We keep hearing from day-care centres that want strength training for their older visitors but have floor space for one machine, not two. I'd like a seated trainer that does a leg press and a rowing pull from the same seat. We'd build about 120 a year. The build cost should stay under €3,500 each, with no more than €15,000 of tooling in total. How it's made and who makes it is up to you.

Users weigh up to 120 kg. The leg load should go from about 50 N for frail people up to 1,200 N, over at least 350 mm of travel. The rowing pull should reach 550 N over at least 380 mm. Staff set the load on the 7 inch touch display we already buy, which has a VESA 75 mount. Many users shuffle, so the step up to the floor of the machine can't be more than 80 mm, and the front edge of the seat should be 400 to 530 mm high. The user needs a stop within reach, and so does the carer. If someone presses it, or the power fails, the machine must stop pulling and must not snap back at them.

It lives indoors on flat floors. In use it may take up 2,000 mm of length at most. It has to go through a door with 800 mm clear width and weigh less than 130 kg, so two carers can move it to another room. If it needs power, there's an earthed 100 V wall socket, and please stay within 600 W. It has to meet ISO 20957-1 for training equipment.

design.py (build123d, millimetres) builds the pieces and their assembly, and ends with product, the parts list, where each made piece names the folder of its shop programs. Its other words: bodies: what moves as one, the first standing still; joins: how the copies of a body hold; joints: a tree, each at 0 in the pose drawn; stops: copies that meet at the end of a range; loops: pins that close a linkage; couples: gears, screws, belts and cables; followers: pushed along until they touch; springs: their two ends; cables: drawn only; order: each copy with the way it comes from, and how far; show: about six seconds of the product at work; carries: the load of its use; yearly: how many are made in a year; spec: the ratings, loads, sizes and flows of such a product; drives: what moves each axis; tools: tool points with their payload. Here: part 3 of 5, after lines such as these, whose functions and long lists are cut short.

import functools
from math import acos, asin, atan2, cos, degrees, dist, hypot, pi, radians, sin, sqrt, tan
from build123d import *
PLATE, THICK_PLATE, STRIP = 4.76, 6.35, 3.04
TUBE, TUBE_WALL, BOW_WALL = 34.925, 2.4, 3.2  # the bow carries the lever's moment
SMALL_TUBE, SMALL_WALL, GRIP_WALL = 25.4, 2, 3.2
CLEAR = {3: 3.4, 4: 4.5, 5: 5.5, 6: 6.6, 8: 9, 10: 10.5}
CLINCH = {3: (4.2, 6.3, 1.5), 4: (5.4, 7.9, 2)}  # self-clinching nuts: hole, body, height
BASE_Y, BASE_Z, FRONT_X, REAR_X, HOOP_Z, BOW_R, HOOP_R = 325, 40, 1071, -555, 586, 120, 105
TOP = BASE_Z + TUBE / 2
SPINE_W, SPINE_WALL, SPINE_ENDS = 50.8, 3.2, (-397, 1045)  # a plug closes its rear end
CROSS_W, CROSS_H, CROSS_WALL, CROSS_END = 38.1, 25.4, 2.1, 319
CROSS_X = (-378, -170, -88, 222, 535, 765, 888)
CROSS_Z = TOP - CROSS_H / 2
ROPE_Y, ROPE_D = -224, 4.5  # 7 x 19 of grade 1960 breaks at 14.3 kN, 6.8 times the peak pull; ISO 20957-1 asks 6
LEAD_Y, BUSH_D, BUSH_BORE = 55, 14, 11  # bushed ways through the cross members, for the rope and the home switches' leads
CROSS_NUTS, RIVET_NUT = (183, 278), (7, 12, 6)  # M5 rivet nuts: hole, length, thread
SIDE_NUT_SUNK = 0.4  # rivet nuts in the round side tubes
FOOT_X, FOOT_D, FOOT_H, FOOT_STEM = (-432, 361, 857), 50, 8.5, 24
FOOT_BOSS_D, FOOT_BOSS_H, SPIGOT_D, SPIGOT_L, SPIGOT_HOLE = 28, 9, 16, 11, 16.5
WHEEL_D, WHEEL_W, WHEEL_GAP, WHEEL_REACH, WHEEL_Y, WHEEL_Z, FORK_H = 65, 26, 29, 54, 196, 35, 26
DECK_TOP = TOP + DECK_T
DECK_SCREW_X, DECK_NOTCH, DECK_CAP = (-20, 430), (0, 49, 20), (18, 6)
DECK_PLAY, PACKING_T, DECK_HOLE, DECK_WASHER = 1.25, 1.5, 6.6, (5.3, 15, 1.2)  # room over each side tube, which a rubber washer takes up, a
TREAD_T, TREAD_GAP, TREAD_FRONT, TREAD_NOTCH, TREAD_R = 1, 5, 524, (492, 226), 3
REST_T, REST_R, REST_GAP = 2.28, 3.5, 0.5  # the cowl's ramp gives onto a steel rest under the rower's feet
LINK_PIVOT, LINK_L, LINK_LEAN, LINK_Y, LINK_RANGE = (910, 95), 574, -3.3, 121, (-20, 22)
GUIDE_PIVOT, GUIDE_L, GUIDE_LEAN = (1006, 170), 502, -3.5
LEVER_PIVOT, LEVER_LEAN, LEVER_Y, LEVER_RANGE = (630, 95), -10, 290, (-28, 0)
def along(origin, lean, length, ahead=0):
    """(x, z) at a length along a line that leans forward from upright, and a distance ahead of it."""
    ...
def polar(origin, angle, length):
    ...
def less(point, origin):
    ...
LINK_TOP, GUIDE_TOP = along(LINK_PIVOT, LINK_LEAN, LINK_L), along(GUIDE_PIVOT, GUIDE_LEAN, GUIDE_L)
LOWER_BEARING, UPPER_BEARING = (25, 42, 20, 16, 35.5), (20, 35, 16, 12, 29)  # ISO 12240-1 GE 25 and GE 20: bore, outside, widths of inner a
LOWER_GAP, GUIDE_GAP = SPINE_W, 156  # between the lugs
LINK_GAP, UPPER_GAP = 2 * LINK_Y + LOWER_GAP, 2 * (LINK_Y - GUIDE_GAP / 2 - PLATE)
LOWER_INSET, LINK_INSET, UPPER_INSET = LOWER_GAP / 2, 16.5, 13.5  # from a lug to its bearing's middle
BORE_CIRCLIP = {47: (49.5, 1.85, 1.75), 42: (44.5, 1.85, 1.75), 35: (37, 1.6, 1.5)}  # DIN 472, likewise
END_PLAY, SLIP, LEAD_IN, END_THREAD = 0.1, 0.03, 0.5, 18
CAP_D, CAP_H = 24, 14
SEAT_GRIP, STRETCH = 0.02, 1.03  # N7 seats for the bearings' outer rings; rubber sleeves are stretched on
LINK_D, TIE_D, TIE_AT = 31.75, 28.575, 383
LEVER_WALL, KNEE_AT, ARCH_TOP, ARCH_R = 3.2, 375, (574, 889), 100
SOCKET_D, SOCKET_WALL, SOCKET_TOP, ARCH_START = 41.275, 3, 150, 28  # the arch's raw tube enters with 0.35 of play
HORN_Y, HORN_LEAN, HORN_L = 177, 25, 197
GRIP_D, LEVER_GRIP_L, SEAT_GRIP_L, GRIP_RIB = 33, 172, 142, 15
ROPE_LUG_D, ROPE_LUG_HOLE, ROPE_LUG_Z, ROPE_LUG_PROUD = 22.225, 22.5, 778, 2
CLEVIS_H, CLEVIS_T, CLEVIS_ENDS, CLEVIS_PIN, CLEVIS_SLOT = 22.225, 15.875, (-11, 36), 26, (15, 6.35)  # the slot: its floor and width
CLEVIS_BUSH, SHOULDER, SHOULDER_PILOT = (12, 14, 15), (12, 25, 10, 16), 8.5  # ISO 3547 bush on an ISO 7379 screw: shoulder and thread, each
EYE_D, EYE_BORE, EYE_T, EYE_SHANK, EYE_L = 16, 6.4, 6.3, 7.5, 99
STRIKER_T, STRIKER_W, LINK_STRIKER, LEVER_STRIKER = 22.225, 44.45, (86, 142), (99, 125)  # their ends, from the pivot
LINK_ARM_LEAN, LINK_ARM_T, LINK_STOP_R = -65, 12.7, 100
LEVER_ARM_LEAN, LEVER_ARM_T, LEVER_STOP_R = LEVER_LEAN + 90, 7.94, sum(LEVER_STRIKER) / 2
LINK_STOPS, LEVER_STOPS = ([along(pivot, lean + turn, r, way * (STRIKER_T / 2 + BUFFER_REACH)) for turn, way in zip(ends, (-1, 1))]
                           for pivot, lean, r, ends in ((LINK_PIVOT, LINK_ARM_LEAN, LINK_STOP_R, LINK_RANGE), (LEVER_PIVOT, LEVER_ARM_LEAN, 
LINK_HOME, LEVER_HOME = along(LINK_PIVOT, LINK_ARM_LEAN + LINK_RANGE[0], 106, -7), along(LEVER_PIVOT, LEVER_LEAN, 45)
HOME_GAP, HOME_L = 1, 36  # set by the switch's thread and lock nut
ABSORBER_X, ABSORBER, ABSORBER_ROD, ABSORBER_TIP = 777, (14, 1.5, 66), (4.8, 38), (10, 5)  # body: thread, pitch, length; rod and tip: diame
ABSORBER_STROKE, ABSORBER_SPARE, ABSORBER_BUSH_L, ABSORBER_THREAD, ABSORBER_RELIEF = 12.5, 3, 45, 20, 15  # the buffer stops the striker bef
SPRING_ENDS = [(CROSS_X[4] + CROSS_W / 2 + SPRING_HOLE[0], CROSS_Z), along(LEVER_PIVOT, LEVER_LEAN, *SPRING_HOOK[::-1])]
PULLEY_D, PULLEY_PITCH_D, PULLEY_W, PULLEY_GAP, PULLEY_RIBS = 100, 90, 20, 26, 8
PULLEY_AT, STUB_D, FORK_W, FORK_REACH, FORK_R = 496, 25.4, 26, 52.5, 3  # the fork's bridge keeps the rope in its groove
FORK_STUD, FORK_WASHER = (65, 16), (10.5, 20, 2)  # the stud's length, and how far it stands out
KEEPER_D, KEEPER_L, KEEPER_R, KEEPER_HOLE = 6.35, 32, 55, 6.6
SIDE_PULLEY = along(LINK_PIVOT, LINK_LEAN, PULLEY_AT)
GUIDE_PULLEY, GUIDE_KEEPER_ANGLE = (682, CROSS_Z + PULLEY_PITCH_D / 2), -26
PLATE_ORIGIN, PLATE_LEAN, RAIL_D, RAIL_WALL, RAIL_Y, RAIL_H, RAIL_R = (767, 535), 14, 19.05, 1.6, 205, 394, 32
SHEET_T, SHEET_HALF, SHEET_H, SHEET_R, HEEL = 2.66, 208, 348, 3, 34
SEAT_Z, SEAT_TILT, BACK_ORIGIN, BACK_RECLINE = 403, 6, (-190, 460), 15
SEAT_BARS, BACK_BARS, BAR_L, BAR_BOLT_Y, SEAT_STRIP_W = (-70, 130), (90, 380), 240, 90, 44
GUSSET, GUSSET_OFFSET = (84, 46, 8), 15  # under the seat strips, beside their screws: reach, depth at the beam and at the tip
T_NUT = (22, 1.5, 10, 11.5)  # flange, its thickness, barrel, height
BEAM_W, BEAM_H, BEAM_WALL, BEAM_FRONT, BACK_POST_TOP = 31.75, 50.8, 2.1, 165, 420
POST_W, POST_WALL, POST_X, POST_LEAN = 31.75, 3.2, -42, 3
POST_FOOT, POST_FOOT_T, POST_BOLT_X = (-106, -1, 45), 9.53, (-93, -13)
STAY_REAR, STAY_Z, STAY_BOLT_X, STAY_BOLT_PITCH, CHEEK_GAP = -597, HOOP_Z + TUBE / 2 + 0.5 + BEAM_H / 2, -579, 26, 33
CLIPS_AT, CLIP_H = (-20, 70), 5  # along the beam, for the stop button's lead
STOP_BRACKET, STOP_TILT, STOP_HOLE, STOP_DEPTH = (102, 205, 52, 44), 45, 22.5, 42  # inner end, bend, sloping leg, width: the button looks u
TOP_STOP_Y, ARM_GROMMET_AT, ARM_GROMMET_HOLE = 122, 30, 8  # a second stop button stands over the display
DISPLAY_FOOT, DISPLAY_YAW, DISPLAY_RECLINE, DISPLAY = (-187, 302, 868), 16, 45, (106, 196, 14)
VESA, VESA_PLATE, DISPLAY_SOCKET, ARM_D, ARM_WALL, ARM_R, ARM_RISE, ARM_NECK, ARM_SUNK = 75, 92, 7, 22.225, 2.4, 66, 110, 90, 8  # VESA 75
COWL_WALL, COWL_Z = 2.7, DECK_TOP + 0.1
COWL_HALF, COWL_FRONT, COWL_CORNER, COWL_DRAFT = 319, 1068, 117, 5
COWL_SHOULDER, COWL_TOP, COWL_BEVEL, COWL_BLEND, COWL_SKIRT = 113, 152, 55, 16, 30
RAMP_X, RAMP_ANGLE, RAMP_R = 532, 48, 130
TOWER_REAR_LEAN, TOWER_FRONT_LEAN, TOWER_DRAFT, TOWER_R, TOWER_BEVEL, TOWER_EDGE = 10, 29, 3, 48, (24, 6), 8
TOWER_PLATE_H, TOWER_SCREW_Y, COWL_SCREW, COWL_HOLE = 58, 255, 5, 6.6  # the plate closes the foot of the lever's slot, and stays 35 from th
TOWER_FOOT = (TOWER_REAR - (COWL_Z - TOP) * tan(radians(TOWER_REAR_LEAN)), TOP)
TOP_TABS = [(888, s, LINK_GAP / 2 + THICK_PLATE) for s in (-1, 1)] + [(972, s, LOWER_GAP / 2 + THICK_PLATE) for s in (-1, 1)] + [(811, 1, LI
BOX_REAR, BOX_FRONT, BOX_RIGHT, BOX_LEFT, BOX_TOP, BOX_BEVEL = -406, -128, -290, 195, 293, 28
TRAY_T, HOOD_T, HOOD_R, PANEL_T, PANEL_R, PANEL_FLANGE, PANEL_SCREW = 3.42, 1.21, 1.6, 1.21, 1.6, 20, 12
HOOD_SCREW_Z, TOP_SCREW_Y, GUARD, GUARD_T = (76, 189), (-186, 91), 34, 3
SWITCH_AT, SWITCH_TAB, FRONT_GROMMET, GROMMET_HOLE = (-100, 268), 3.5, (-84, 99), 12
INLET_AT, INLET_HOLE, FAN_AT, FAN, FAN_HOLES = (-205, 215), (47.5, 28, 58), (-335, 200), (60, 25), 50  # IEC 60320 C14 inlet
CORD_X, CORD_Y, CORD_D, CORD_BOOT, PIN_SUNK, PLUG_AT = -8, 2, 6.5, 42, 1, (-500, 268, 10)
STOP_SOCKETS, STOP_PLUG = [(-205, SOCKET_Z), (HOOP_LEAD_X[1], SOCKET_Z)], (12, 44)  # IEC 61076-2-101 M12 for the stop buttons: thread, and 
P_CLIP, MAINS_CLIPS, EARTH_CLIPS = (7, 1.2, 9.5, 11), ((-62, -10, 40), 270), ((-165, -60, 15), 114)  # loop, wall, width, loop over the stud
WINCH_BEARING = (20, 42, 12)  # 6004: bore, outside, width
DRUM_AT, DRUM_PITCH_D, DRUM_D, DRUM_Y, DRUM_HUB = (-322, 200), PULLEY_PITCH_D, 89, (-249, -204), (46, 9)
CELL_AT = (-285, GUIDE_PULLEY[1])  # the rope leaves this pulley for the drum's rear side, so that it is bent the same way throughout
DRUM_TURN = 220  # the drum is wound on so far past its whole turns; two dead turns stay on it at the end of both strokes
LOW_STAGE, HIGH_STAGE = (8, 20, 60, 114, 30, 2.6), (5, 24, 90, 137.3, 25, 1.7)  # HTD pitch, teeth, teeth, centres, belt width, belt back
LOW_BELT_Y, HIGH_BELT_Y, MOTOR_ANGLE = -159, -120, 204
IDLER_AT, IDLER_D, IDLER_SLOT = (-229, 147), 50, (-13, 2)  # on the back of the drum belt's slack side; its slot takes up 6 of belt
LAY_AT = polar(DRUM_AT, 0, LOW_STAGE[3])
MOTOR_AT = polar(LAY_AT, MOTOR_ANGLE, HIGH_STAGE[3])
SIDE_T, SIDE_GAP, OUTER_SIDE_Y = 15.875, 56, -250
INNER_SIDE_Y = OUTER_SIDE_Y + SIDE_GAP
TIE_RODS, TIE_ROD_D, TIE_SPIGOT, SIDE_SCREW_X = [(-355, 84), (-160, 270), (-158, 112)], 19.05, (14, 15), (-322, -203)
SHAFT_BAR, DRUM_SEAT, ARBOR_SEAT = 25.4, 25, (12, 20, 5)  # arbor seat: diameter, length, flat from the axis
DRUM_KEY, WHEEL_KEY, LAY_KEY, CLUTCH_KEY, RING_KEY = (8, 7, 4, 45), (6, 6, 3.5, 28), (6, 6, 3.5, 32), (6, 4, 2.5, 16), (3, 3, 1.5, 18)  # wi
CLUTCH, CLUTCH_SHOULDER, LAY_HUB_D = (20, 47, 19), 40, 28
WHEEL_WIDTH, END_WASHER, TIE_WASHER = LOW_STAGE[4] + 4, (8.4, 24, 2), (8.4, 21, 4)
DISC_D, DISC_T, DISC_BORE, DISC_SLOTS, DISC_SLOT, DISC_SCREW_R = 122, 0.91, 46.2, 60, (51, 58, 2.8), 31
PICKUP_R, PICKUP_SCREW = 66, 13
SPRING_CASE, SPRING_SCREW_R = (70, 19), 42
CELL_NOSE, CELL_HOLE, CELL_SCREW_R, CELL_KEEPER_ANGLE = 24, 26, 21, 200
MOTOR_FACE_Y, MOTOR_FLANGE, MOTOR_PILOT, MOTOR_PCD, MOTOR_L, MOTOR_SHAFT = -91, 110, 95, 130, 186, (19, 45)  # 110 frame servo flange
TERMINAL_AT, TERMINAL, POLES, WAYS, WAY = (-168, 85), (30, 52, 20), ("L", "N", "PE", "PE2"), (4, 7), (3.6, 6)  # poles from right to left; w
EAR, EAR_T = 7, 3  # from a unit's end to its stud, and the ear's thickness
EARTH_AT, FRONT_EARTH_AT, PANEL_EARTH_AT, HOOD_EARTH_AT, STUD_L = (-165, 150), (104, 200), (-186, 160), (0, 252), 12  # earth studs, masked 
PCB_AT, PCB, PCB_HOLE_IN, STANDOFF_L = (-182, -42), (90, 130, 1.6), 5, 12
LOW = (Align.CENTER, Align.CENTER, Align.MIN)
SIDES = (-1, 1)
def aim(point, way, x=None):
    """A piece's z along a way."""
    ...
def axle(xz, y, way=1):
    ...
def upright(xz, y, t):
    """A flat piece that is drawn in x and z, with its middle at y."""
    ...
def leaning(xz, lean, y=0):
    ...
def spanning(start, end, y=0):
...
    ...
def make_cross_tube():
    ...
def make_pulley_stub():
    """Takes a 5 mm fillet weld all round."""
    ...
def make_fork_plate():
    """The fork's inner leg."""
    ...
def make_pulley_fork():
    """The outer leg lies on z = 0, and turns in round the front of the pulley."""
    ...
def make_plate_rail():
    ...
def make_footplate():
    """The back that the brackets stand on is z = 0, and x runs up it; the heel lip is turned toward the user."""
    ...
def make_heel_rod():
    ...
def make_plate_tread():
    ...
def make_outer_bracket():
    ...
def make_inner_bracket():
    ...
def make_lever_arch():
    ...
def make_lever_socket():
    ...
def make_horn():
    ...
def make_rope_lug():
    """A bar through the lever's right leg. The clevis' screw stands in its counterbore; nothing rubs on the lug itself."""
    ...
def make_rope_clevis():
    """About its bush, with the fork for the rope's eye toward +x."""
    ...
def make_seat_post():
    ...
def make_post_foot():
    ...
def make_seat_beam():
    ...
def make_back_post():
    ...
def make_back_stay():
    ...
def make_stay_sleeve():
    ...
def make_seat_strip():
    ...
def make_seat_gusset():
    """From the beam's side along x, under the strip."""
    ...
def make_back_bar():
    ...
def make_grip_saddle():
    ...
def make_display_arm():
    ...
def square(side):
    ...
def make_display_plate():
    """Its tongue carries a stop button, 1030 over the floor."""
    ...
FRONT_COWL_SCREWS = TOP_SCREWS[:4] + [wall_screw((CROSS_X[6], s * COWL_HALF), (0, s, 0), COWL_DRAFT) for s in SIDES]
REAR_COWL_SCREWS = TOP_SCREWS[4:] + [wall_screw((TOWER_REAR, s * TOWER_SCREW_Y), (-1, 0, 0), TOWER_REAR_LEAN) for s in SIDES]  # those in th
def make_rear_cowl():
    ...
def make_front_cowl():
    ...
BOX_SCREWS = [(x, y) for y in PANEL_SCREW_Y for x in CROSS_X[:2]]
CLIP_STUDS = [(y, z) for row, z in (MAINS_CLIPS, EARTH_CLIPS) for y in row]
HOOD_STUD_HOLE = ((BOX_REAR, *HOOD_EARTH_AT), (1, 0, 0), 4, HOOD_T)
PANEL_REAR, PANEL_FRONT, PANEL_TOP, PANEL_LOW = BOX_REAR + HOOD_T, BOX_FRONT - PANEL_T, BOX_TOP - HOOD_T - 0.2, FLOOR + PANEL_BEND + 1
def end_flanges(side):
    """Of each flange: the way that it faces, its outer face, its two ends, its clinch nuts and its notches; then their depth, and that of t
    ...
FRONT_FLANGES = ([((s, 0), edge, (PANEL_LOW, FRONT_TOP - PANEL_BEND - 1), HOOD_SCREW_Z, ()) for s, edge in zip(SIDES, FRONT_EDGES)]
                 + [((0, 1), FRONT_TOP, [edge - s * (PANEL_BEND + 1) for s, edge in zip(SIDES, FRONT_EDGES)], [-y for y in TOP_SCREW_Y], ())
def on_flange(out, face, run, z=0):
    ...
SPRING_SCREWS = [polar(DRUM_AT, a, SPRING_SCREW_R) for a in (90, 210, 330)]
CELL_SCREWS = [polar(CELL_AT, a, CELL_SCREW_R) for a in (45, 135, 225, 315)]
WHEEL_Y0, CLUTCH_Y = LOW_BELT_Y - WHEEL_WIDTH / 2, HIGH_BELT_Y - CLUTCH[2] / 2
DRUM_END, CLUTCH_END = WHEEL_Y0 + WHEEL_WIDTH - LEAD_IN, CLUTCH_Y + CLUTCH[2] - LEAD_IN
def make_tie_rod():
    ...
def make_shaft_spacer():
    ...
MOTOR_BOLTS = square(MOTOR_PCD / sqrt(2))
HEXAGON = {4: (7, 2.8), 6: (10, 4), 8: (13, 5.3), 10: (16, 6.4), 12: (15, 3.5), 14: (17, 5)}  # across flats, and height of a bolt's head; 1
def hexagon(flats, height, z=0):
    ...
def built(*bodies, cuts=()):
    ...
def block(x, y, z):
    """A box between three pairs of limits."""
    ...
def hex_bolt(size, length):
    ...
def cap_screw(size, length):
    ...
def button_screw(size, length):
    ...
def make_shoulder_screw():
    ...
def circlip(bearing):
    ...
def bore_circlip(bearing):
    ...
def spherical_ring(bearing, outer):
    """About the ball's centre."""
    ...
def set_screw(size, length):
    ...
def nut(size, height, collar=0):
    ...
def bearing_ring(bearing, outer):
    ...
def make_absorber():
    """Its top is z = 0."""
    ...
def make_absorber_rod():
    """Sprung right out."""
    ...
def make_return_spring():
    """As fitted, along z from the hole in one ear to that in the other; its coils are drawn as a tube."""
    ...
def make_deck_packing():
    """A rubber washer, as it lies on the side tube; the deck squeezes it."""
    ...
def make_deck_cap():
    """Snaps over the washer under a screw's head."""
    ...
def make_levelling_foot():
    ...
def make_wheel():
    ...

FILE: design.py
def span_bush(bore, d, length, wheel_w):
    """The part of a wheel or pulley that its bolt clamps."""
    half = [(bore, length / 2), (d + 4, length / 2), (d + 4, wheel_w / 2 + 0.2), (d, wheel_w / 2 + 0.2)]
    return turned(half + [(x, -z) for x, z in half[::-1]])


def make_pulley():
    """A ribbed rope pulley of glass-filled nylon with a sealed bearing."""
    w, root, rim = PULLEY_W / 2, PULLEY_PITCH_D - ROPE_D - 0.4, PULLEY_D - 22
    half = [(14.2, w - 3), (32, w - 3), (32, w), (40, w), (40, 2), (rim, 2), (rim, w), (PULLEY_D - 6, w - 1), (PULLEY_D, w - 3), (PULLEY_D, 5.5), (root, 2.7, 2)]
    with BuildPart() as pulley:
        add(turned(half + [(d, -z, *r) for d, z, *r in half[::-1]]))
        with PolarLocations((rim + 40) / 4, PULLEY_RIBS):
            Box((rim - 40) / 2 + 2, 2.5, PULLEY_W - 2)
    return pulley.part


def make_rope_eye():
    """A swaged eye terminal, with its shank along x."""
    neck = EYE_D / 2 + 4
    return built(ring(EYE_BORE, EYE_D, EYE_T, -EYE_T / 2), bore_at((EYE_D / 2 - 2, 0, 0), (1, 0, 0), EYE_T - 0.2, neck), bore_at((neck, 0, 0), (1, 0, 0), EYE_SHANK, EYE_L - neck),
                 cuts=[bore_at((EYE_D, 0, 0), (1, 0, 0), ROPE_D, EYE_L)])


def make_bolt_cap():
    return built(turned([(0, 0), (CAP_D, 0), (CAP_D - 2, CAP_H, 7), (0, CAP_H)]), cuts=[hexagon(HEXAGON[10][0] - 0.06, HEXAGON[10][1])])


def make_small_cap():
    return built(turned([(0, 0), (CAP_D - 3, 0), (CAP_D - 5, CAP_H - 1, 6), (0, CAP_H - 1)]), cuts=[hexagon(HEXAGON[8][0] - 0.06, HEXAGON[8][1])])


def grip(length, ribbed=False):
    """Pushed over a tube whose end is z = 0."""
    bore = SMALL_TUBE / STRETCH
    ribs = [(GRIP_D - deep, z + by) for z in range(GRIP_RIB - length, -5, GRIP_RIB) for deep, by in ((0, -1), (1.2, 0), (0, 1)) if ribbed]
    return turned([(0, 0), (bore, 0), (bore, -length), (GRIP_D, -length, 3), *ribs, (GRIP_D, 10, 12), (0, 10)])


def tube_plug(w, h, wall):
    return built(block((-w / 2, w / 2), (-h / 2, h / 2), (0, 3)), block((wall - w / 2, w / 2 - wall), (wall - h / 2, h / 2 - wall), (-5, 0)))


def make_rail_plug():
    return turned([(0, 4), (RAIL_D, 4, 3), (RAIL_D, 0), (RAIL_D - 2 * RAIL_WALL, 0), (RAIL_D - 2 * RAIL_WALL, -10), (0, -10)])


def make_t_nut():
    flange, t, barrel, high = T_NUT
    return turned([(8, 0), (flange, 0), (flange, -t), (barrel, -t), (barrel, -high), (8, -high)])


def rivet_nut(grip):
    """As set: flush at z = 0, and bulged behind the wall."""
    size, d, length, threaded = 5, *RIVET_NUT
    return turned([(size + 0.6, 0), (d, 0), (d, -grip), (d + 2.5, -grip), (d + 2.5, -grip - 1.2), (d, -grip - 1.2), (d, -length), (size, -length), (size, threaded - length), (size + 0.6, threaded - length)])


def clinch_nut(size):
    hole, body, high = CLINCH[size]
    return turned([(size, -0.9), (hole, -0.9), (hole, 0), (body, 0), (body, high), (size, high)])


def panel_socket(plug):
    """The panel's face is z = 0."""
    return built(ring(0, plug[0], 22, -10), hexagon(plug[0] + 3, 3.5))


def lead_plug(plug):
    """Placed as its socket is."""
    d, end = plug
    return turned([(0, 12), (d, 12), (d, 4), (d + 2.5, 4), (d + 2.5, 16), (d + 1, 16), (d, end - 12), (7, end), (0, end)])


def make_p_clip():
    """Lies on z = 0 about its stud, and holds leads along x."""
    loop, wall, w, over = P_CLIP
    axis = (-w / 2, over, loop / 2 + wall)
    return built(block((-w / 2, w / 2), (-w / 2, over), (0, 2 * wall)), bore_at(axis, (1, 0, 0), loop + 2 * wall - 0.1, w),
                 cuts=[bore_at(axis, (1, 0, 0), loop, w), bore_at((0, 0, 0), (0, 0, 1), CLEAR[4], 2 * wall)])


def make_cable_clip():
    """Holds a 5 mm lead along x."""
    return built(block((-10, 10), (-10, 10), (0, 1.5)), block((-5, 5), (-4, 4), (0, CLIP_H + 4)), cuts=[bore_at((-10, 0, CLIP_H), (1, 0, 0), 5, 20)])


def make_cable_tie():
    """Drawn tight round two 3 mm leads."""
    return built(ring(6.2, 8.6, 3.6), block((-2.5, 2.5), (3.5, 8), (0, 3.6)))


def make_cable_bush():
    """Its slit end snaps out behind the far wall."""
    body, far = BUSH_D - 0.2, -CROSS_W - 0.4
    bush = turned([(BUSH_BORE, 1.5), (BUSH_D + 4, 1.5), (BUSH_D + 4, 0), (body, 0), (body, far), (BUSH_D + 1, far), (body - 0.8, far - 3), (BUSH_BORE, far - 3)])
    return built(bush, cuts=[Rot(0, 0, turn) * block((-BUSH_D, BUSH_D), (-1, 1), (far - 3, far + 14)) for turn in (0, 90)])


def make_home_switch():
    """Its sensing face is z = 0."""
    return turned([(0, 0), (8, 0), (8, HOME_L), (0, HOME_L)])


def make_corner_guard():
    """Covers the corner of a body that lies in -x, -y and -z."""
    with BuildPart() as guard:
        add(block(*[(-GUARD, GUARD_T)] * 3))
        fillet([e for e in guard.edges() if sum(v > 0 for v in e.center()) == 2], 2 * GUARD_T)
        Sphere(GUARD - 6, mode=Mode.INTERSECT)
        add(block(*[(-GUARD, 0)] * 3), mode=Mode.SUBTRACT)
    return guard.part


def grommet_for(wall, hole=GROMMET_HOLE, rim=2, inner_rim=None):
    """A push-in grommet has a narrower rim on the side that goes through the hole."""
    half = lambda lip: [(hole - 2.25 * rim, wall / 2 + rim), (hole + 2 * lip, wall / 2 + rim, 0.75 * lip), (hole + 2 * lip, wall / 2), (hole, wall / 2)]
    return turned(half(rim) + [(d, -z, *r) for d, z, *r in half(inner_rim or rim)[::-1]])


def make_mains_switch():
    with BuildPart() as switch:
        add([block((-10.5, 10.5), (-7.5, 7.5), (0, 2)), block((-9.5, 9.5), (-6.35, 6.35), (-11, 0)), *(block((s * SWITCH_TAB - 0.4, s * SWITCH_TAB + 0.4), (-2.4, 2.4), (-17.1, -11)) for s in SIDES)])
        extrude(Plane.XZ * rounded([(-8.3, 2), (8.3, 2), (8.3, 5.1), (-8.3, 3.1)]), 5, both=True)
    return switch.part


INLET_PINS = [block((CORD_X + x - 1, CORD_X + x + 1), (y - 2, y + 2), (-14, -PIN_SUNK)) for x, y in ((-7, -CORD_Y), (0, CORD_Y), (7, -CORD_Y))]


def make_mains_inlet():
    """An IEC 60320 C14 inlet with fuse drawer and filter; the panel's face is z = 0."""
    w, h, pitch = INLET_HOLE
    body = built(block((-pitch / 2 - 5, pitch / 2 + 5), (-h / 2 - 2, h / 2 + 2), (0, 3)), block((0.5 - w / 2, w / 2 - 0.5), (0.5 - h / 2, h / 2 - 0.5), (-55, 0)),
                 cuts=[block((-20, 4), (-8, 8), (-14, 3)), block((9, 19), (-10, 10), (2, 3)), *(bore_at((s * pitch / 2, 0, 0), (0, 0, 1), CLEAR[3], 3) for s in SIDES)])
    return built(body, *INLET_PINS)


def make_cord_connector():
    """An IEC 60320 C13 connector, placed as its inlet is; the cord runs through it to the contacts on the inlet's pins."""
    return built(block((-20.03, 4.03), (-8, 8), (-14, 3)), block((-22, 6), (-10, 10), (3, 28)), bore_at((CORD_X, CORD_Y, 28), (0, 0, 1), 12, CORD_BOOT - 28),
                 cuts=[*INLET_PINS, bore_at((CORD_X, CORD_Y, -5), (0, 0, 1), CORD_D, 2 * CORD_BOOT)])


def make_mains_plug():
    """Lies on the floor, with its cord toward +x."""
    blades = [block((-52, -35), (y - 0.75, y + 0.75), (10, 16.3)) for y in (-6.35, 6.35)]
    return built(block((-35, 0), (-13, 13), (0, 2 * PLUG_AT[2])), *blades, bore_at((-35, 0, 3), (-1, 0, 0), 4.7, 20))

def make_fan():
    side, deep = FAN
    frame = built(block((-side / 2, side / 2), (-side / 2, side / 2), (0, deep)), cuts=[ring(24, side - 3, deep), *(bore_at((*p, 0), (0, 0, 1), CLEAR[4], deep) for p in square(FAN_HOLES))])
    with BuildPart() as fan:
        add(frame)
        with PolarLocations(side / 4 + 5, 7):
            with Locations(Pos(0, 0, deep / 2) * Rot(40, 0, 0)):
                Box(side / 2 - 11, 1.2, 16)
    return fan.part


def eared_unit(size, fins=0):
    """A closed unit that stands on z = 0, with an ear for a stud at each end in y."""
    x, y, z = size
    with BuildPart() as unit:
        Box(x, y, z, align=LOW)
        Box(min(x, 30), y + 2 * EAR + 10, EAR_T, align=LOW)
        with Locations(*[(0, s * (y / 2 + EAR)) for s in SIDES]):
            Cylinder(CLEAR[4] / 2, EAR_T, align=LOW, mode=Mode.SUBTRACT)
        if fins:
            with Locations((-x / 12, y / 2, z / 2 + 5)), GridLocations(x / (fins + 3), 0, fins, 1):
                Box(x / (fins + 3) - 2.5, 30, z, mode=Mode.SUBTRACT)
    return unit.part


def terminal_way(pole, k):
    """A way of the terminal block, in plan from its middle; they count from the rear."""
    return (k - (WAYS[0] - 1) / 2) * WAYS[1], (POLES.index(pole) - (len(POLES) - 1) / 2) * TERMINAL[1] / len(POLES)


def make_terminal_block():
    """A groove parts each pole from the next, and the cores enter from above; the two PE poles are bridged."""
    w, length, high = TERMINAL
    partings = [terminal_way(pole, 0)[1] + length / len(POLES) / 2 for pole in POLES[:-1]]
    return built(eared_unit(TERMINAL), cuts=[*(block((-w, w), (y - 0.5, y + 0.5), (high - 3, high)) for y in partings),
                                             *(bore_at((*terminal_way(pole, k), high), (0, 0, -1), *WAY) for pole in POLES for k in range(WAYS[0]))])


def make_display():
    """Its back is z = 0."""
    w, h, t = DISPLAY
    with BuildPart() as display:
        with BuildSketch():
            RectangleRounded(w, h, 9)
        extrude(amount=t)
        chamfer(display.edges().group_by(Axis.Z)[0], 3)
        add(block((8 - w / 2, w / 2 - 8), (19 - h / 2, h / 2 - 19), (t - 1, t)), mode=Mode.SUBTRACT)
        add([bore_at((*p, 0), (0, 0, 1), 4, 8) for p in square(VESA)], mode=Mode.SUBTRACT)
        add(block((-6.3, 6.3), (-3, 3), (0, DISPLAY_SOCKET)), mode=Mode.SUBTRACT)  # keyed socket for its lead
    return display.part


def make_display_glass():
    w, h, t = DISPLAY
    return built(block((8 - w / 2, w / 2 - 8), (19 - h / 2, h / 2 - 19), (t - 1, t)))


def make_stop_button():
    """A 22 mm latching mushroom; the panel's face is z = 0."""
    return turned([(0, 24), (32, 24, 8), (32, 13), (18, 13), (18, 8), (29, 8), (29, 0), (22, 0), (22, -14), (0, -14)])


def make_stop_contacts():
    return built(block((-15, 15), (-15, 15), (-STOP_DEPTH, -PLATE)), cuts=[bore_at((0, 0, 0), (0, 0, -1), 22, 16)])


def tip_d(stage, teeth):
    """Over the teeth of an HTD wheel."""
    return stage[0] * teeth / pi - {5: 1.14, 8: 1.37}[stage[0]]


def belt_wheel(stage, teeth, bore, extra=(), cuts=(), flanged=False):
    """About the belt's middle plane."""
    tip, wide = tip_d(stage, teeth), stage[4] + 4
    with BuildPart() as wheel:
        with BuildSketch():
            Circle(tip / 2)
            with PolarLocations(tip / 2 - 0.1 * stage[0], teeth):
                Circle(0.32 * stage[0], mode=Mode.SUBTRACT)
        extrude(amount=wide / 2 - flanged, both=True)
        add([*extra, *(ring(0, tip + 7, 1, z) for z in (-wide / 2, wide / 2 - 1) if flanged)] or wheel.part)
        add([bore_at((0, 0, -wide), (0, 0, 1), bore, 2 * wide), *cuts], mode=Mode.SUBTRACT)
    return wheel.part


def key_slot(key, d):
    return block((0, hub_keyway(key, d)), (-key[0] / 2, key[0] / 2), (-40, 40))


def webbed(stage, teeth, hub_d):
    return [ring(hub_d, tip_d(stage, teeth) - 16, 20, z) for z in (3, -23)]


def make_drum_wheel():
    return belt_wheel(LOW_STAGE, LOW_STAGE[2], WINCH_BEARING[0], cuts=[key_slot(WHEEL_KEY, WINCH_BEARING[0]), *webbed(LOW_STAGE, LOW_STAGE[2], 46)])


def make_lay_pinion():
    """Its hub reaches to the clutch's inner ring."""
    hub_ring = ring(0, LAY_HUB_D, CLUTCH_Y - LOW_BELT_Y)
    return belt_wheel(LOW_STAGE, LOW_STAGE[1], WINCH_BEARING[0], [hub_ring], [key_slot(LAY_KEY, WINCH_BEARING[0])], True)


def make_lay_wheel():
    """The clutch is pressed into an N6 seat and keyed, between a shoulder and a circlip."""
    start, (groove, w, _) = CLUTCH_Y - HIGH_BELT_Y, BORE_CIRCLIP[CLUTCH[1]]
    seat = [ring(0, CLUTCH[1] - SEAT_GRIP, 2 * CLUTCH[2], start), block((0, hub_keyway(RING_KEY, CLUTCH[1])), (-RING_KEY[0] / 2, RING_KEY[0] / 2), (start, 2 * CLUTCH[2]))]
    return belt_wheel(HIGH_STAGE, HIGH_STAGE[2], CLUTCH_SHOULDER, cuts=[*seat, ring(0, groove, w, start + CLUTCH[2]), *webbed(HIGH_STAGE, HIGH_STAGE[2], 66)])


PINION_HUB = (32, 23.5, 19)  # diameter, its end and its set screw from the belt's middle


def make_motor_pinion():
    d, end, screw = PINION_HUB
    return belt_wheel(HIGH_STAGE, HIGH_STAGE[1], MOTOR_SHAFT[0], [ring(0, d, end)], [key_slot(LAY_KEY, MOTOR_SHAFT[0]), bore_at((0, -d / 2, screw), (0, 1, 0), 5, d / 2)], True)


def belt(stage, large, small, idler=None):
    """Drawn in x and z round its wheels; an idler presses on the back of its lower run."""
    wheels = [(large, tip_d(stage, stage[2]) / 2), *([(idler, -IDLER_D / 2 - stage[5])] if idler else []), (small, tip_d(stage, stage[1]) / 2)]
    runs = list(zip(wheels, wheels[1:] + wheels[:1]))
    touch = [degrees(atan2(*less(b, a)[::-1]) + asin((r - q) / dist(a, b))) - 90 for (a, r), (b, q) in runs]
    with BuildPart() as band:
        for back, mode in ((stage[5], Mode.ADD), (0, Mode.SUBTRACT)):
            with BuildSketch():
                with BuildLine():
                    for k, ((a, r), (b, q)) in enumerate(runs):
                        wrap = (touch[k] - touch[k - 1]) % 360 - 360 * (r < 0)
                        ThreePointArc(*(polar(a, touch[k] - share * wrap, r + back) for share in (1, 0.5, 0)))
                        Line(polar(a, touch[k], r + back), polar(b, touch[k], q + back))
                make_face()
            extrude(amount=stage[4] / 2, both=True, dir=(0, 0, 1), mode=mode)
    return band.part


IDLER_START, IDLER_THREAD = WHEEL_Y0 - INNER_SIDE_Y - SIDE_T, 22  # from the inner plate


def make_belt_idler():
    return ring(14.1, IDLER_D, WHEEL_WIDTH, IDLER_START)


def make_idler_axle():
    end = IDLER_START + WHEEL_WIDTH + 0.1
    return turned([(8, 0), (22, 0), (22, IDLER_START - 0.1), (14, IDLER_START - 0.1), (14, end), (18, end), (18, end + 1), (0, end + 1), (0, IDLER_THREAD), (8, IDLER_THREAD)])


def make_clutch():
    return built(ring(*CLUTCH), cuts=[key_slot(CLUTCH_KEY, CLUTCH[0]), block((CLUTCH[1] / 2 - RING_KEY[2], CLUTCH[1]), (-RING_KEY[0] / 2, RING_KEY[0] / 2), (0, CLUTCH[2]))])


def make_motor():
    """Its flange is z = 0, and its body runs toward +z; the plugs stand toward -y."""
    half = MOTOR_FLANGE / 2
    with BuildPart() as motor:
        with BuildSketch():
            RectangleRounded(MOTOR_FLANGE, MOTOR_FLANGE, 8)
        extrude(amount=12)
        with BuildSketch(Plane.XY.offset(12)) as body:
            Rectangle(MOTOR_FLANGE - 2, MOTOR_FLANGE - 2)
            chamfer(body.vertices(), 30)
        extrude(amount=MOTOR_L - 48)
        add([ring(0, MOTOR_PILOT, 4, -4), ring(0, 88, 36, MOTOR_L - 36), *(bore_at((0, 12 - half, z), (0, -1, 0), 24, 30) for z in (MOTOR_L - 66, MOTOR_L - 18))])
        add([ring(0, MOTOR_SHAFT[0] + 0.2, 64, -4), *(bore_at((*p, 0), (0, 0, 1), CLEAR[8], 12) for p in MOTOR_BOLTS)], mode=Mode.SUBTRACT)
    return motor.part


def make_motor_shaft():
    d, out = MOTOR_SHAFT
    return built(ring(0, d, out + 59.8, -out), keyway(LAY_KEY, d, 18 - out))


def make_load_cell():
    """A radial force sensor: its flange stands on z = 0, and its nose carries the pulley."""
    reach = INNER_SIDE_Y + SIDE_T - ROPE_Y - PULLEY_GAP / 2
    body = turned([(0, -reach), (CELL_NOSE, -reach), (CELL_NOSE, 0), (54, 0), (54, 8), (30, 8), (30, 26), (0, 26)])
    return built(body, cuts=[bore_at((0, 0, -reach), (0, 0, 1), 10, 20), *(bore_at((*less(p, CELL_AT), 0), (0, 0, 1), CLEAR[5], 8) for p in CELL_SCREWS)])


def make_pickup():
    """Stands on the inner plate, z = 0, and straddles the disc; y is toward the drum's axis."""
    disc = INNER_SIDE_Y - DRUM_Y[1]
    return built(block((-PICKUP_SCREW - 4, PICKUP_SCREW + 4), (-5, 5), (0, 3)), block((-7, 7), (-7, 16), (0, 17)),
                 cuts=[block((-8, 8), (3, 17), (disc - DISC_T - 1.5, disc + 1.5)), *(bore_at((s * PICKUP_SCREW, 0, 0), (0, 0, 1), CLEAR[3], 3) for s in SIDES)])


def make_spring_case():
    """A rewind cassette: its flange stands on z = 0, with the flat spiral spring inside."""
    d, deep = SPRING_CASE
    with BuildPart() as case:
        add(turned([(20.2, 0), (2 * SPRING_SCREW_R + 10, 0), (2 * SPRING_SCREW_R + 10, 2), (d, 2), (d, deep), (20.2, deep), (20.2, deep - 1), (d - 3, deep - 1), (d - 3, 1), (20.2, 1)]))
        with BuildSketch(Plane.XY.offset(1)):
            for k in range(14):
                with Locations((0.75 * (-1) ** k, 0)):
                    add(ring(24 + 3 * k, 25.2 + 3 * k, 1).faces().sort_by(Axis.Z)[0].split(Plane.XZ, Keep.TOP if k % 2 else Keep.BOTTOM))
        extrude(amount=deep - 4, dir=(0, 0, 1))
        add([bore_at((*less(p, DRUM_AT), 0), (0, 0, 1), CLEAR[4], 2) for p in SPRING_SCREWS], mode=Mode.SUBTRACT)
    return case.part


def make_spring_arbor():
    d, _, flat = ARBOR_SEAT
    with BuildPart() as arbor:
        with BuildSketch():
            Circle(10)
            with BuildSketch(mode=Mode.SUBTRACT):
                Circle(d / 2 + 0.03)
                with Locations((flat + 0.03, 0)):
                    Rectangle(d, d, align=(Align.MIN, Align.CENTER), mode=Mode.SUBTRACT)
        extrude(amount=SPRING_CASE[1])
    return arbor.part


# ================================================================ where the copies stand
FEET = [(x, s * BASE_Y) for x in FOOT_X for s in SIDES]
WHEEL_AT = (FRONT_X + WHEEL_REACH, WHEEL_Z)
WHEELS = [s * WHEEL_Y for s in SIDES]
LOWER_PIVOTS = [(LINK_PIVOT, 0, LINK_GAP), (GUIDE_PIVOT, 0, LOWER_GAP), *((LEVER_PIVOT, s * LEVER_Y, LOWER_GAP) for s in SIDES)]
UPPER_PIVOTS = [(LINK_TOP, -LINK_Y, UPPER_GAP), (LINK_TOP, LINK_Y, UPPER_GAP), (GUIDE_TOP, 0, GUIDE_GAP)]
# the bearings' middles, looking out of their hubs: links, guide link and lever below; links and guide link above
LOWER_SEATS = [*(axle(LINK_PIVOT, s * (LINK_GAP / 2 - LINK_INSET), s) for s in SIDES), axle(GUIDE_PIVOT, 0), *(axle(LEVER_PIVOT, s * LEVER_Y, s) for s in SIDES)]
UPPER_SEATS = [axle(p, s * (lug_y - UPPER_INSET), s) for p, lug_y in ((LINK_TOP, LINK_Y + UPPER_GAP / 2), (GUIDE_TOP, GUIDE_GAP / 2)) for s in SIDES]
LOWER_HELD, UPPER_HELD = LOWER_SEATS[::3], UPPER_SEATS[::2]
STOPS = [(p, 0, PLATE) for p in LINK_STOPS] + [(p, s * LEVER_Y, THICK_PLATE) for p in LEVER_STOPS for s in SIDES]
STOP_LEANS = [lean + turn + 180 * k for lean, ends, n in ((LINK_ARM_LEAN, LINK_RANGE, 1), (LEVER_ARM_LEAN, LEVER_RANGE, 2)) for k, turn in enumerate(ends) for _ in range(n)]
LEVER, STOP_ARM, REAR_STOP_LEAN = leaning(LEVER_PIVOT, LEVER_LEAN), leaning(LINK_PIVOT, LINK_ARM_LEAN), LINK_ARM_LEAN + LINK_RANGE[0]
ABSORBER_Z = crossing((ABSORBER_X, 0), 0, along(LINK_PIVOT, REAR_STOP_LEAN, 0, -STRIKER_T / 2), REAR_STOP_LEAN) - ABSORBER_TIP[1] - ABSORBER_SPARE
PULLEYS = [SIDE_PULLEY, GUIDE_PULLEY, CELL_AT]
LUG_MID = (LOWER_GAP + THICK_PLATE) / 2
FORK_Y, CHEEK_FACE = ROPE_Y + PULLEY_GAP / 2 + STRIP, PULLEY_GAP / 2 + PLATE
HOMES = [(LINK_HOME, -STRIKER_W / 2 - HOME_GAP, -SPINE_W / 2 - PLATE, -1), (LEVER_HOME, SOCKET_D / 2 + HOME_GAP - LEVER_Y, LOWER_GAP / 2 + THICK_PLATE - LEVER_Y, 1)]  # y of face and nut, and the way out
FORK_FACE = axle(SIDE_PULLEY, ROPE_Y - PULLEY_GAP / 2 - STRIP, -1)
P_CLIPS = [aim((PANEL_FRONT, *p), (-1, 0, 0), (0, -1, 0)) for p in CLIP_STUDS]
OUTSIDE_Y, INSIDE_Y = OUTER_SIDE_Y - SIDE_T, INNER_SIDE_Y + SIDE_T
SHAFT_ENDS = [axle(DRUM_AT, DRUM_END + LEAD_IN), axle(LAY_AT, CLUTCH_END + LEAD_IN)]
TIE_ENDS = [axle(p, y, way) for y, way in ((OUTSIDE_Y, -1), (INSIDE_Y, 1)) for p in TIE_RODS]
DECK_SIDE_SCREWS = [aim((x, s * (BASE_Y + TUBE / 2), BASE_Z), (0, s, 0)) for x in DECK_SCREW_X for s in SIDES]
DECK_FACES = [place * Pos(0, 0, DECK_HALF - BASE_Y - TUBE / 2) for place in DECK_SIDE_SCREWS]
DECK_TOP_SCREWS = [(CROSS_X[3], s * CROSS_NUTS[0]) for s in SIDES]
BUSHES = [(x, y, -1 if x == CROSS_X[1] else 1) for members, y in ((CROSS_X[1:5], ROPE_Y), (CROSS_X[2:6], -LEAD_Y)) for x in members]
EARTH_STUDS = [(Pos(*EARTH_AT, TOP), TRAY_T), (aim((BOX_FRONT, *FRONT_EARTH_AT), (-1, 0, 0)), PANEL_T), (axle(PANEL_EARTH_AT, BOX_RIGHT), PANEL_T), (axle(PANEL_EARTH_AT, BOX_LEFT, -1), PANEL_T),
               (aim(*HOOD_STUD_HOLE[:2]), HOOD_T)]
RIGHT_PANEL, LEFT_PANEL, FRONT_PANEL = aim((0, BOX_RIGHT, 0), (0, 1, 0), (-1, 0, 0)), axle((0, 0), BOX_LEFT, -1), aim((BOX_FRONT, 0, 0), (-1, 0, 0), (0, -1, 0))
PANEL_NUTS = [place * aim(on_flange(way, face, run, nut_line), -Vector(way)) * Pos(0, 0, PANEL_T)
              for place, (flanges, _, nut_line) in ((RIGHT_PANEL, end_flanges(-1)), (LEFT_PANEL, end_flanges(1)), (FRONT_PANEL, FRONT_FLANGES)) for way, face, _, nuts, _ in flanges for run in nuts]
PAD_BOLTS = [pad * Pos(x, s * BAR_BOLT_Y, 0) for pad, bars in ((SEAT, SEAT_BARS), (BACK, BACK_BARS)) for x in bars for s in SIDES]
LINKS, GUIDE, DRUM, LAY, ROTOR = leaning(LINK_PIVOT, LINK_LEAN), leaning(GUIDE_PIVOT, GUIDE_LEAN), axle(DRUM_AT, 0) * Rot(0, 0, DRUM_TURN), axle(LAY_AT, 0), axle(MOTOR_AT, 0)
BEAM, BACK_POST, STAY = leaning(BEAM_AXIS, 90 - SEAT_TILT), leaning(BACK_AXIS, -BACK_RECLINE), leaning((STAY_REAR, STAY_Z), 90)
SHEET = FOOTPLATE * Pos(-RAIL_D / 2, 0, 0) * Rot(0, -90, 0)
STOP_MOUNT = SEAT * aim((SEAT_BARS[1], STOP_BRACKET[1], -THICK_PLATE), (0, 0, -1), (0, 1, 0))
STOP_BUTTONS = [STOP_MOUNT * Rot(0, -STOP_TILT, 0) * aim((STOP_BRACKET[2] - STOP_BRACKET[3] / 2, 0, 0), (0, 0, -1)), SCREEN * Pos(0, TOP_STOP_Y, 0)]
GUSSETS = [SEAT * aim((x + out * GUSSET_OFFSET - s * PLATE / 2, s * BEAM_W / 2, -THICK_PLATE), (s, 0, 0), (0, s, 0)) for x, out in zip(SEAT_BARS, SIDES) for s in SIDES]
RAMP = leaning(along((RAMP_X, COWL_Z), 90 - RAMP_ANGLE, RAMP_SLOPE, -COWL_WALL), -RAMP_ANGLE)
COWL_SCREWS = [aim(at + Vector(0, 0, COWL_Z), out) for at, out in REAR_COWL_SCREWS + FRONT_COWL_SCREWS]
SPRING = axle(DRUM_AT, OUTSIDE_Y, -1)


def rope_ends(press, row):
    """The lever's lug and the side pulley, with links and lever turned so far."""
    return along(LEVER_PIVOT, row, *less(ROPE_LUG, LEVER_PIVOT)[::-1]), along(LINK_PIVOT, LINK_LEAN + press, PULLEY_AT)


def rope_slope(press=0, row=0):
    eye, side = rope_ends(press, row)
    return degrees(atan2(*less(side, eye)[::-1]) + asin(PULLEY_PITCH_D / 2 / dist(eye, side)))


ROPE_SLOPE = rope_slope()
CLEVIS = axle(ROPE_LUG, ROPE_Y, -1) * Rot(0, 0, ROPE_SLOPE)

if __name__ == "__main__":
    member, boss, fork, lever_lug, link_lug, guide_lug = make_cross_member(), make_foot_boss(), make_wheel_fork(), make_lever_lug(), make_link_lug(), make_guide_lug()
    cheek, sleeve, hoop_cheek, top_tab, skirt_tab, tower_plate = make_pulley_cheek(), make_stay_sleeve(), make_hoop_cheek(), make_top_tab(), make_skirt_tab(), make_tower_plate()
    foot, foot_nut, wheel, wheel_bush, wheel_bolt, lock_nut = make_levelling_foot(), nut(10, 5), make_wheel(), span_bush(8, 12, WHEEL_GAP, WHEEL_W), cap_screw(8, 50), nut(8, 6.8, 2.4)
    lower_hub, upper_hub, lower_shaft, upper_shaft, lower_clip, upper_clip = make_lower_hub(), make_upper_hub(), make_lower_shaft(), make_upper_shaft(), circlip(LOWER_BEARING), circlip(UPPER_BEARING)
    lower_inner, lower_outer, upper_inner, upper_outer = (spherical_ring(b, outer) for b in (LOWER_BEARING, UPPER_BEARING) for outer in (False, True))
    winch_inner, winch_outer, lower_bore_clip, upper_bore_clip = bearing_ring(WINCH_BEARING, False), bearing_ring(WINCH_BEARING, True), bore_circlip(LOWER_BEARING), bore_circlip(UPPER_BEARING)
    stop_cheek, lever_arm, lever_striker, gusset, p_clip, cowl_screw = make_stop_cheek(), make_lever_stop_arm(), make_lever_striker(), make_seat_gusset(), make_p_clip(), button_screw(COWL_SCREW, 10)
    stop_button, stop_contacts, pulley_nut, tube_grommet = make_stop_button(), make_stop_contacts(), nut(10, 8.4, 3), grommet_for(2 * TUBE_WALL)
    pivot_bolt, stop_pin, buffer, bolt_cap, small_cap = hex_bolt(10, 20), make_stop_pin(), make_stop_buffer(), make_bolt_cap(), make_small_cap()
    link, outer_bracket, inner_bracket, rail_plug, socket, horn = make_upright(), make_outer_bracket(), make_inner_bracket(), make_rail_plug(), make_lever_socket(), make_horn()
    lever_grip, seat_grip, pulley, pulley_bush = grip(LEVER_GRIP_L, True), grip(SEAT_GRIP_L), make_pulley(), span_bush(10, 14, PULLEY_GAP, PULLEY_W - 6)
    rear_tread, front_tread, deck_screw, cover_screw, home_switch, home_nut = make_rear_tread(), make_front_tread(), button_screw(5, 20), button_screw(4, 8), make_home_switch(), nut(8, 4)
    strip, bar, beam_plug, bar_plug, t_nut = make_seat_strip(), make_back_bar(), tube_plug(BEAM_H, BEAM_W, BEAM_WALL), tube_plug(CROSS_W, CROSS_H, CROSS_WALL), make_t_nut()
    short_bolt, back_bolt, post_bolt, stay_bolt, box_screw, plate_screw = button_screw(8, 16), button_screw(8, 12), button_screw(10, 30), hex_bolt(8, 55), cap_screw(5, 16), cap_screw(6, 16)
    tie_rod, end_washer, small_screw, cell_screw, motor_screw, set_m5 = make_tie_rod(), ring(*END_WASHER), cap_screw(3, 8), cap_screw(5, 20), cap_screw(8, 20), set_screw(5, 6)
    shaft_spacer, slot_stud, slot_washer, slot_nut, standoff, guard = make_shaft_spacer(), ring(0, 6, 25), ring(6.4, 12, 1.6), nut(6, 5.2, 1.8), ring(3, CLINCH[3][0], STANDOFF_L), make_corner_guard()
    tie_washer, top_nut, side_nut, bow_nut = ring(*TIE_WASHER), rivet_nut(CROSS_WALL), rivet_nut(TUBE_WALL + SIDE_NUT_SUNK), rivet_nut(BOW_WALL + SIDE_NUT_SUNK)
    cable_bush, cable_clip, stop_socket, socket_nut, stud, small_nut = make_cable_bush(), make_cable_clip(), panel_socket(STOP_PLUG), nut(12, 5), ring(0, 4, STUD_L), nut(4, 3.2, 1.8)
    panel_nut, inlet_nut, display_screw, fan_screw = clinch_nut(4), clinch_nut(3), button_screw(4, 10), button_screw(4, 35)
    post_bush, spring_ear, return_spring, grip_saddle = make_post_bush(), make_spring_ear(), make_return_spring(), make_grip_saddle()
    dowel, stop_plug, deck_packing, deck_washer, deck_cap = ring(0, 6, 55), lead_plug(STOP_PLUG), make_deck_packing(), ring(*DECK_WASHER), make_deck_cap()
    assembly = Compound(children=[
        Pos(0, 0, BASE_Z) * make_front_bow(),  # Front bow-1
        Pos(0, 0, BASE_Z) * make_rear_hoop(),  # Rear hoop-1
        aim((0, 0, BASE_Z), (1, 0, 0), (0, 1, 0)) * make_spine(),  # Spine-1
        aim((SPINE_ENDS[0], 0, BASE_Z), (-1, 0, 0), (0, 1, 0)) * tube_plug(SPINE_W, TUBE, SPINE_WALL),  # Spine plug-1
        *[aim((x, 0, CROSS_Z), (0, s, 0), (-s, 0, 0)) * member for x in CROSS_X for s in SIDES],  # Cross member
        *[Pos(x, y, BASE_Z - TUBE / 2) * boss for x, y in FEET],  # Foot boss
        *[upright(WHEEL_AT, y + s * (WHEEL_GAP + PLATE) / 2, PLATE) * fork for y in WHEELS for s in SIDES],  # Wheel fork
        *[upright(LEVER_PIVOT, a * LEVER_Y + b * LUG_MID, THICK_PLATE) * lever_lug for a in SIDES for b in SIDES],  # Lever lug
        *[upright(LINK_PIVOT, s * (LINK_GAP + THICK_PLATE) / 2, THICK_PLATE) * link_lug for s in SIDES],  # Link lug
        *[upright(LINK_PIVOT, s * (SPINE_W + PLATE) / 2, PLATE) * stop_cheek for s in SIDES],  # Stop cheek
        *[upright(GUIDE_PIVOT, s * LUG_MID, THICK_PLATE) * guide_lug for s in SIDES],  # Guide lug
        *[upright(GUIDE_PULLEY, ROPE_Y + s * (PULLEY_GAP + PLATE) / 2, PLATE) * cheek for s in SIDES],  # Pulley cheek
        axle(polar(GUIDE_PULLEY, GUIDE_KEEPER_ANGLE, KEEPER_R), ROPE_Y - KEEPER_L / 2) * make_keeper_pin(),  # Keeper pin-1
        RAMP * Pos(0, 0, -COWL_WALL - REST_GAP) * Rot(180, 0, 0) * make_foot_rest(),  # Foot rest-1
        *[upright((REAR_X, HOOP_Z), s * (CHEEK_GAP + PLATE) / 2, PLATE) * hoop_cheek for s in SIDES],  # Hoop cheek
        *[aim((x, s * y, COWL_Z + COWL_TOP), (0, s, 0), (0, 0, 1)) * top_tab for x, s, y in TOP_TABS],  # Top tab
        *[aim((CROSS_X[6], s * (COWL_HALF + (COWL_Z - TOP) * tan(radians(COWL_DRAFT))), TOP), (0, 0, 1), (0, s, 0)) * skirt_tab for s in SIDES],  # Skirt tab
        *[leaning(TOWER_FOOT, TOWER_REAR_LEAN) * aim((PLATE * (s < 0), 0, 0), (s, 0, 0), (0, s, 0)) * tower_plate for s in SIDES],  # Tower plate

        Pos(ARM_ROOT) * make_display_arm(),  # Display arm-1
        SCREEN * Pos(0, 0, -PLATE) * make_display_plate(),  # Display plate-1
        *[Pos(x, y, TOP) * top_nut for x, y in DECK_TOP_SCREWS + BOX_SCREWS],  # Rivet nut
        *[place * Pos(0, 0, -SIDE_NUT_SUNK) * side_nut for place in DECK_SIDE_SCREWS[:2]],  # Side rivet nut
        *[place * Pos(0, 0, -SIDE_NUT_SUNK) * bow_nut for place in DECK_SIDE_SCREWS[2:]],  # Bow rivet nut
        *[Pos(x, 0, TOP - TUBE) * post_bush for x in POST_BOLT_X],  # Post bush
        Pos(ABSORBER_X, 0, TOP - TUBE) * make_absorber_bush(),  # Absorber bush-1
        *[leaning((CROSS_X[4] + CROSS_W / 2, CROSS_Z), 90) * upright((0, 0), s * LEVER_Y, PLATE) * spring_ear for s in SIDES],  # Spring ear
        *[aim((x + way * CROSS_W / 2, y, CROSS_Z), (way, 0, 0)) * cable_bush for x, y, way in BUSHES],  # Cable bush
        *[Pos(x, y, 0) * foot for x, y in FEET],  # Levelling foot
        *[Pos(x, y, BASE_Z - TUBE / 2 - FOOT_BOSS_H - 5) * foot_nut for x, y in FEET],  # Foot nut
        *[axle(WHEEL_AT, y) * wheel for y in WHEELS],  # Transport wheel
        *[axle(WHEEL_AT, y) * wheel_bush for y in WHEELS],  # Wheel bush
        *[axle(WHEEL_AT, y - WHEEL_GAP / 2 - PLATE, -1) * wheel_bolt for y in WHEELS],  # Wheel bolt
        *[axle(WHEEL_AT, y + WHEEL_GAP / 2 + PLATE) * lock_nut for y in WHEELS],  # Lock nut
        axle(LINK_PIVOT, 0) * make_link_hub(),  # Link hub-1
        axle(LINK_PIVOT, 0) * make_link_shaft(),  # Link shaft-1
        *[place * lower_hub for place in LOWER_SEATS[2:]],  # Lower hub
        *[place * lower_shaft for place in LOWER_SEATS[2:]],  # Lower shaft
        *[place * lower_inner for place in LOWER_SEATS],  # Lower bearing inner ring
        *[place * lower_outer for place in LOWER_SEATS],  # Lower bearing outer ring
        *[place * Pos(0, 0, LOWER_BEARING[3] / 2) * lower_bore_clip for place in LOWER_SEATS],  # Large bore circlip
        *[place * aim((0, 0, s * LOWER_BEARING[2] / 2), (0, 0, s)) * lower_clip for place in LOWER_HELD for s in SIDES],  # Large circlip
        *[axle(p, y + s * (gap / 2 + THICK_PLATE), s) * pivot_bolt for p, y, gap in LOWER_PIVOTS for s in SIDES],  # Pivot bolt, thread lock
        *[axle(p, y + s * (LOWER_GAP / 2 + t), s) * pivot_bolt for p, y, t in STOPS for s in SIDES],  # Pivot bolt, thread lock
        *[axle(p, y) * stop_pin for p, y, _ in STOPS],  # Stop pin
        *[leaning(p, lean) * axle((0, 0), y) * buffer for (p, y, _), lean in zip(STOPS, STOP_LEANS)],  # Stop buffer
        Pos(ABSORBER_X, 0, ABSORBER_Z) * make_absorber(),  # Shock absorber-1
        Pos(ABSORBER_X, 0, ABSORBER_Z) * make_absorber_rod(),  # Absorber rod-1
        Pos(ABSORBER_X, 0, TOP - TUBE + ABSORBER_BUSH_L) * Rot(0, 0, 90) * nut(ABSORBER[0], HEXAGON[ABSORBER[0]][1]),  # Absorber nut-1
        *[axle(LINK_TOP, s * LINK_Y, s) * upper_hub for s in SIDES],  # Upper hub
        *[axle(LINK_TOP, s * LINK_Y) * upper_shaft for s in SIDES],  # Upper shaft
        axle(GUIDE_TOP, 0) * make_guide_hub(),  # Guide hub-1
        axle(GUIDE_TOP, 0) * make_guide_shaft(),  # Guide shaft-1
        *[place * upper_inner for place in UPPER_SEATS],  # Upper bearing inner ring
        *[place * upper_outer for place in UPPER_SEATS],  # Upper bearing outer ring
        *[place * Pos(0, 0, UPPER_BEARING[3] / 2) * upper_bore_clip for place in UPPER_SEATS],  # Small bore circlip
        *[place * aim((0, 0, s * UPPER_BEARING[2] / 2), (0, 0, s)) * upper_clip for place in UPPER_HELD for s in SIDES],  # Small circlip
        *[axle(p, y + s * (gap / 2 + PLATE), s) * pivot_bolt for p, y, gap in UPPER_PIVOTS for s in SIDES],  # Pivot bolt, thread lock
        *[axle(p, y + s * (gap / 2 + PLATE), s) * bolt_cap for p, y, gap in UPPER_PIVOTS for s in SIDES],  # Bolt cap
        *[LINKS * Pos(0, s * LINK_Y, 0) * link for s in SIDES],  # Upright
        LINKS * Pos(0, -LINK_Y, TIE_AT) * Rot(-90, 0, 0) * make_cross_tube(),  # Cross tube-1
        STOP_ARM * upright((0, 0), 0, LINK_ARM_T) * make_link_stop_arm(),  # Link stop arm-1
        STOP_ARM * make_link_striker(),  # Link striker-1
        LINKS * Pos(0, -LINK_Y, PULLEY_AT) * Rot(90, 0, 0) * make_pulley_stub(),  # Pulley stub-1
        axle(SIDE_PULLEY, FORK_Y, -1) * make_fork_plate(),  # Fork plate-1
        axle(SIDE_PULLEY, ROPE_Y - PULLEY_GAP / 2 - STRIP) * make_pulley_fork(),  # Pulley fork-1
        GUIDE * make_guide_link(),  # Guide link-1
        FOOTPLATE * make_plate_rail(),  # Plate rail-1
        SHEET * make_footplate(),  # Footplate-1
        SHEET * make_heel_rod(),  # Heel rod-1
        SHEET * Pos(SHEET_H / 2, 0, SHEET_T) * make_plate_tread(),  # Plate tread-1
        *[FOOTPLATE * upright((0, 0), s * (LINK_Y + (UPPER_GAP + PLATE) / 2), PLATE) * outer_bracket for s in SIDES],  # Outer bracket
        *[FOOTPLATE * upright((0, 0), s * (GUIDE_GAP + PLATE) / 2, PLATE) * inner_bracket for s in SIDES],  # Inner bracket
        *[FOOTPLATE * aim((0, s * RAIL_Y, 0), (0, 0, -1)) * rail_plug for s in SIDES],  # Rail plug
        Pos(LEVER_PIVOT[0], 0, LEVER_PIVOT[1]) * make_lever_arch(),  # Lever arch-1
        *[LEVER * Pos(0, s * LEVER_Y, 0) * socket for s in SIDES],  # Lever socket
        *[LEVER * upright((0, 0), s * LEVER_Y, LEVER_ARM_T) * lever_arm for s in SIDES],  # Lever stop arm
        *[leaning(LEVER_PIVOT, LEVER_ARM_LEAN, s * LEVER_Y) * lever_striker for s in SIDES],  # Lever striker
        *[spanning(*SPRING_ENDS, s * LEVER_Y) * return_spring for s in SIDES],  # Return spring
        *[leaning(ARCH_TOP, HORN_LEAN, s * HORN_Y) * horn for s in SIDES],  # Horn
        *[leaning(ARCH_TOP, HORN_LEAN, s * HORN_Y) * Pos(0, 0, HORN_L) * lever_grip for s in SIDES],  # Lever grip
        axle(ROPE_LUG, -LEVER_Y - TUBE / 2 - ROPE_LUG_PROUD) * make_rope_lug(),  # Rope lug-1
        axle(ROPE_LUG, ROPE_Y + (SHOULDER[1] - SHOULDER_PILOT) / 2) * make_shoulder_screw(),  # Clevis screw, thread lock-1
        CLEVIS * make_rope_clevis(),  # Rope clevis-1
        CLEVIS * ring(*CLEVIS_BUSH, -CLEVIS_BUSH[2] / 2),  # Clevis bush-1
        CLEVIS * Pos(CLEVIS_PIN, 0, 0) * make_rope_eye(),  # Rope eye-1
        CLEVIS * aim((CLEVIS_PIN, 0, -CLEVIS_T / 2), (0, 0, -1)) * button_screw(6, 25),  # Eye bolt-1
        CLEVIS * Pos(CLEVIS_PIN, 0, CLEVIS_T / 2) * slot_nut,  # Eye nut-1
        *[axle(p, ROPE_Y) * pulley for p in PULLEYS],  # Rope pulley
        *[axle(p, ROPE_Y) * pulley_bush for p in PULLEYS],  # Pulley bush
        FORK_FACE * Pos(0, 0, FORK_STUD[1]) * set_screw(10, FORK_STUD[0]),  # Fork stud, thread lock-1
        FORK_FACE * ring(*FORK_WASHER),  # Fork washer-1
        axle(GUIDE_PULLEY, ROPE_Y + CHEEK_FACE) * hex_bolt(10, 50),  # Pulley bolt-1
        *[place * pulley_nut for place in (axle(GUIDE_PULLEY, ROPE_Y - CHEEK_FACE, -1), FORK_FACE * Pos(0, 0, FORK_WASHER[2]))],  # Pulley nut
        *[axle(p, y, way) * home_switch for p, y, _, way in HOMES],  # Home switch
        *[axle(p, y, way) * home_nut for p, _, y, way in HOMES],  # Switch nut
        Pos(0, 0, TOP) * make_deck(),  # Deck-1
        *[place * rear_tread for place in (Pos(0, 0, DECK_TOP + TREAD_T) * Rot(180, 0, 0), Pos(0, 0, DECK_TOP))],  # Rear tread
        *[place * front_tread for place in (Pos(0, 0, DECK_TOP + TREAD_T) * Rot(180, 0, 0), Pos(0, 0, DECK_TOP))],  # Front tread
        *[Pos(x, y, DECK_TOP) * deck_screw for x, y in DECK_TOP_SCREWS],  # Deck screw
        *[place * Pos(0, 0, DECK_WASHER[2]) * deck_screw for place in DECK_FACES],  # Deck screw
        *[place * deck_packing for place in DECK_SIDE_SCREWS],  # Deck packing
        *[place * deck_washer for place in DECK_FACES],  # Deck washer
        *[place * deck_cap for place in DECK_FACES],  # Deck cap
        Pos(0, 0, COWL_Z) * make_rear_cowl(),  # Rear cowl-1
        Pos(0, 0, COWL_Z) * make_front_cowl(),  # Front cowl-1
        RAMP * make_ramp_tread(),  # Ramp tread-1
        *[place * cowl_screw for place in COWL_SCREWS],  # Cowl screw
        Pos(0, 0, TOP) * make_post_foot(),  # Post foot-1
        leaning((POST_X, TOP + POST_FOOT_T), POST_LEAN) * make_seat_post(),  # Seat post-1
        BEAM * make_seat_beam(),  # Seat beam-1
        BACK_POST * make_back_post(),  # Back post-1
        STAY * make_back_stay(),  # Back stay-1
        *[axle(p, -CHEEK_GAP / 2) * sleeve for p in STAY_BOLTS],  # Stay sleeve
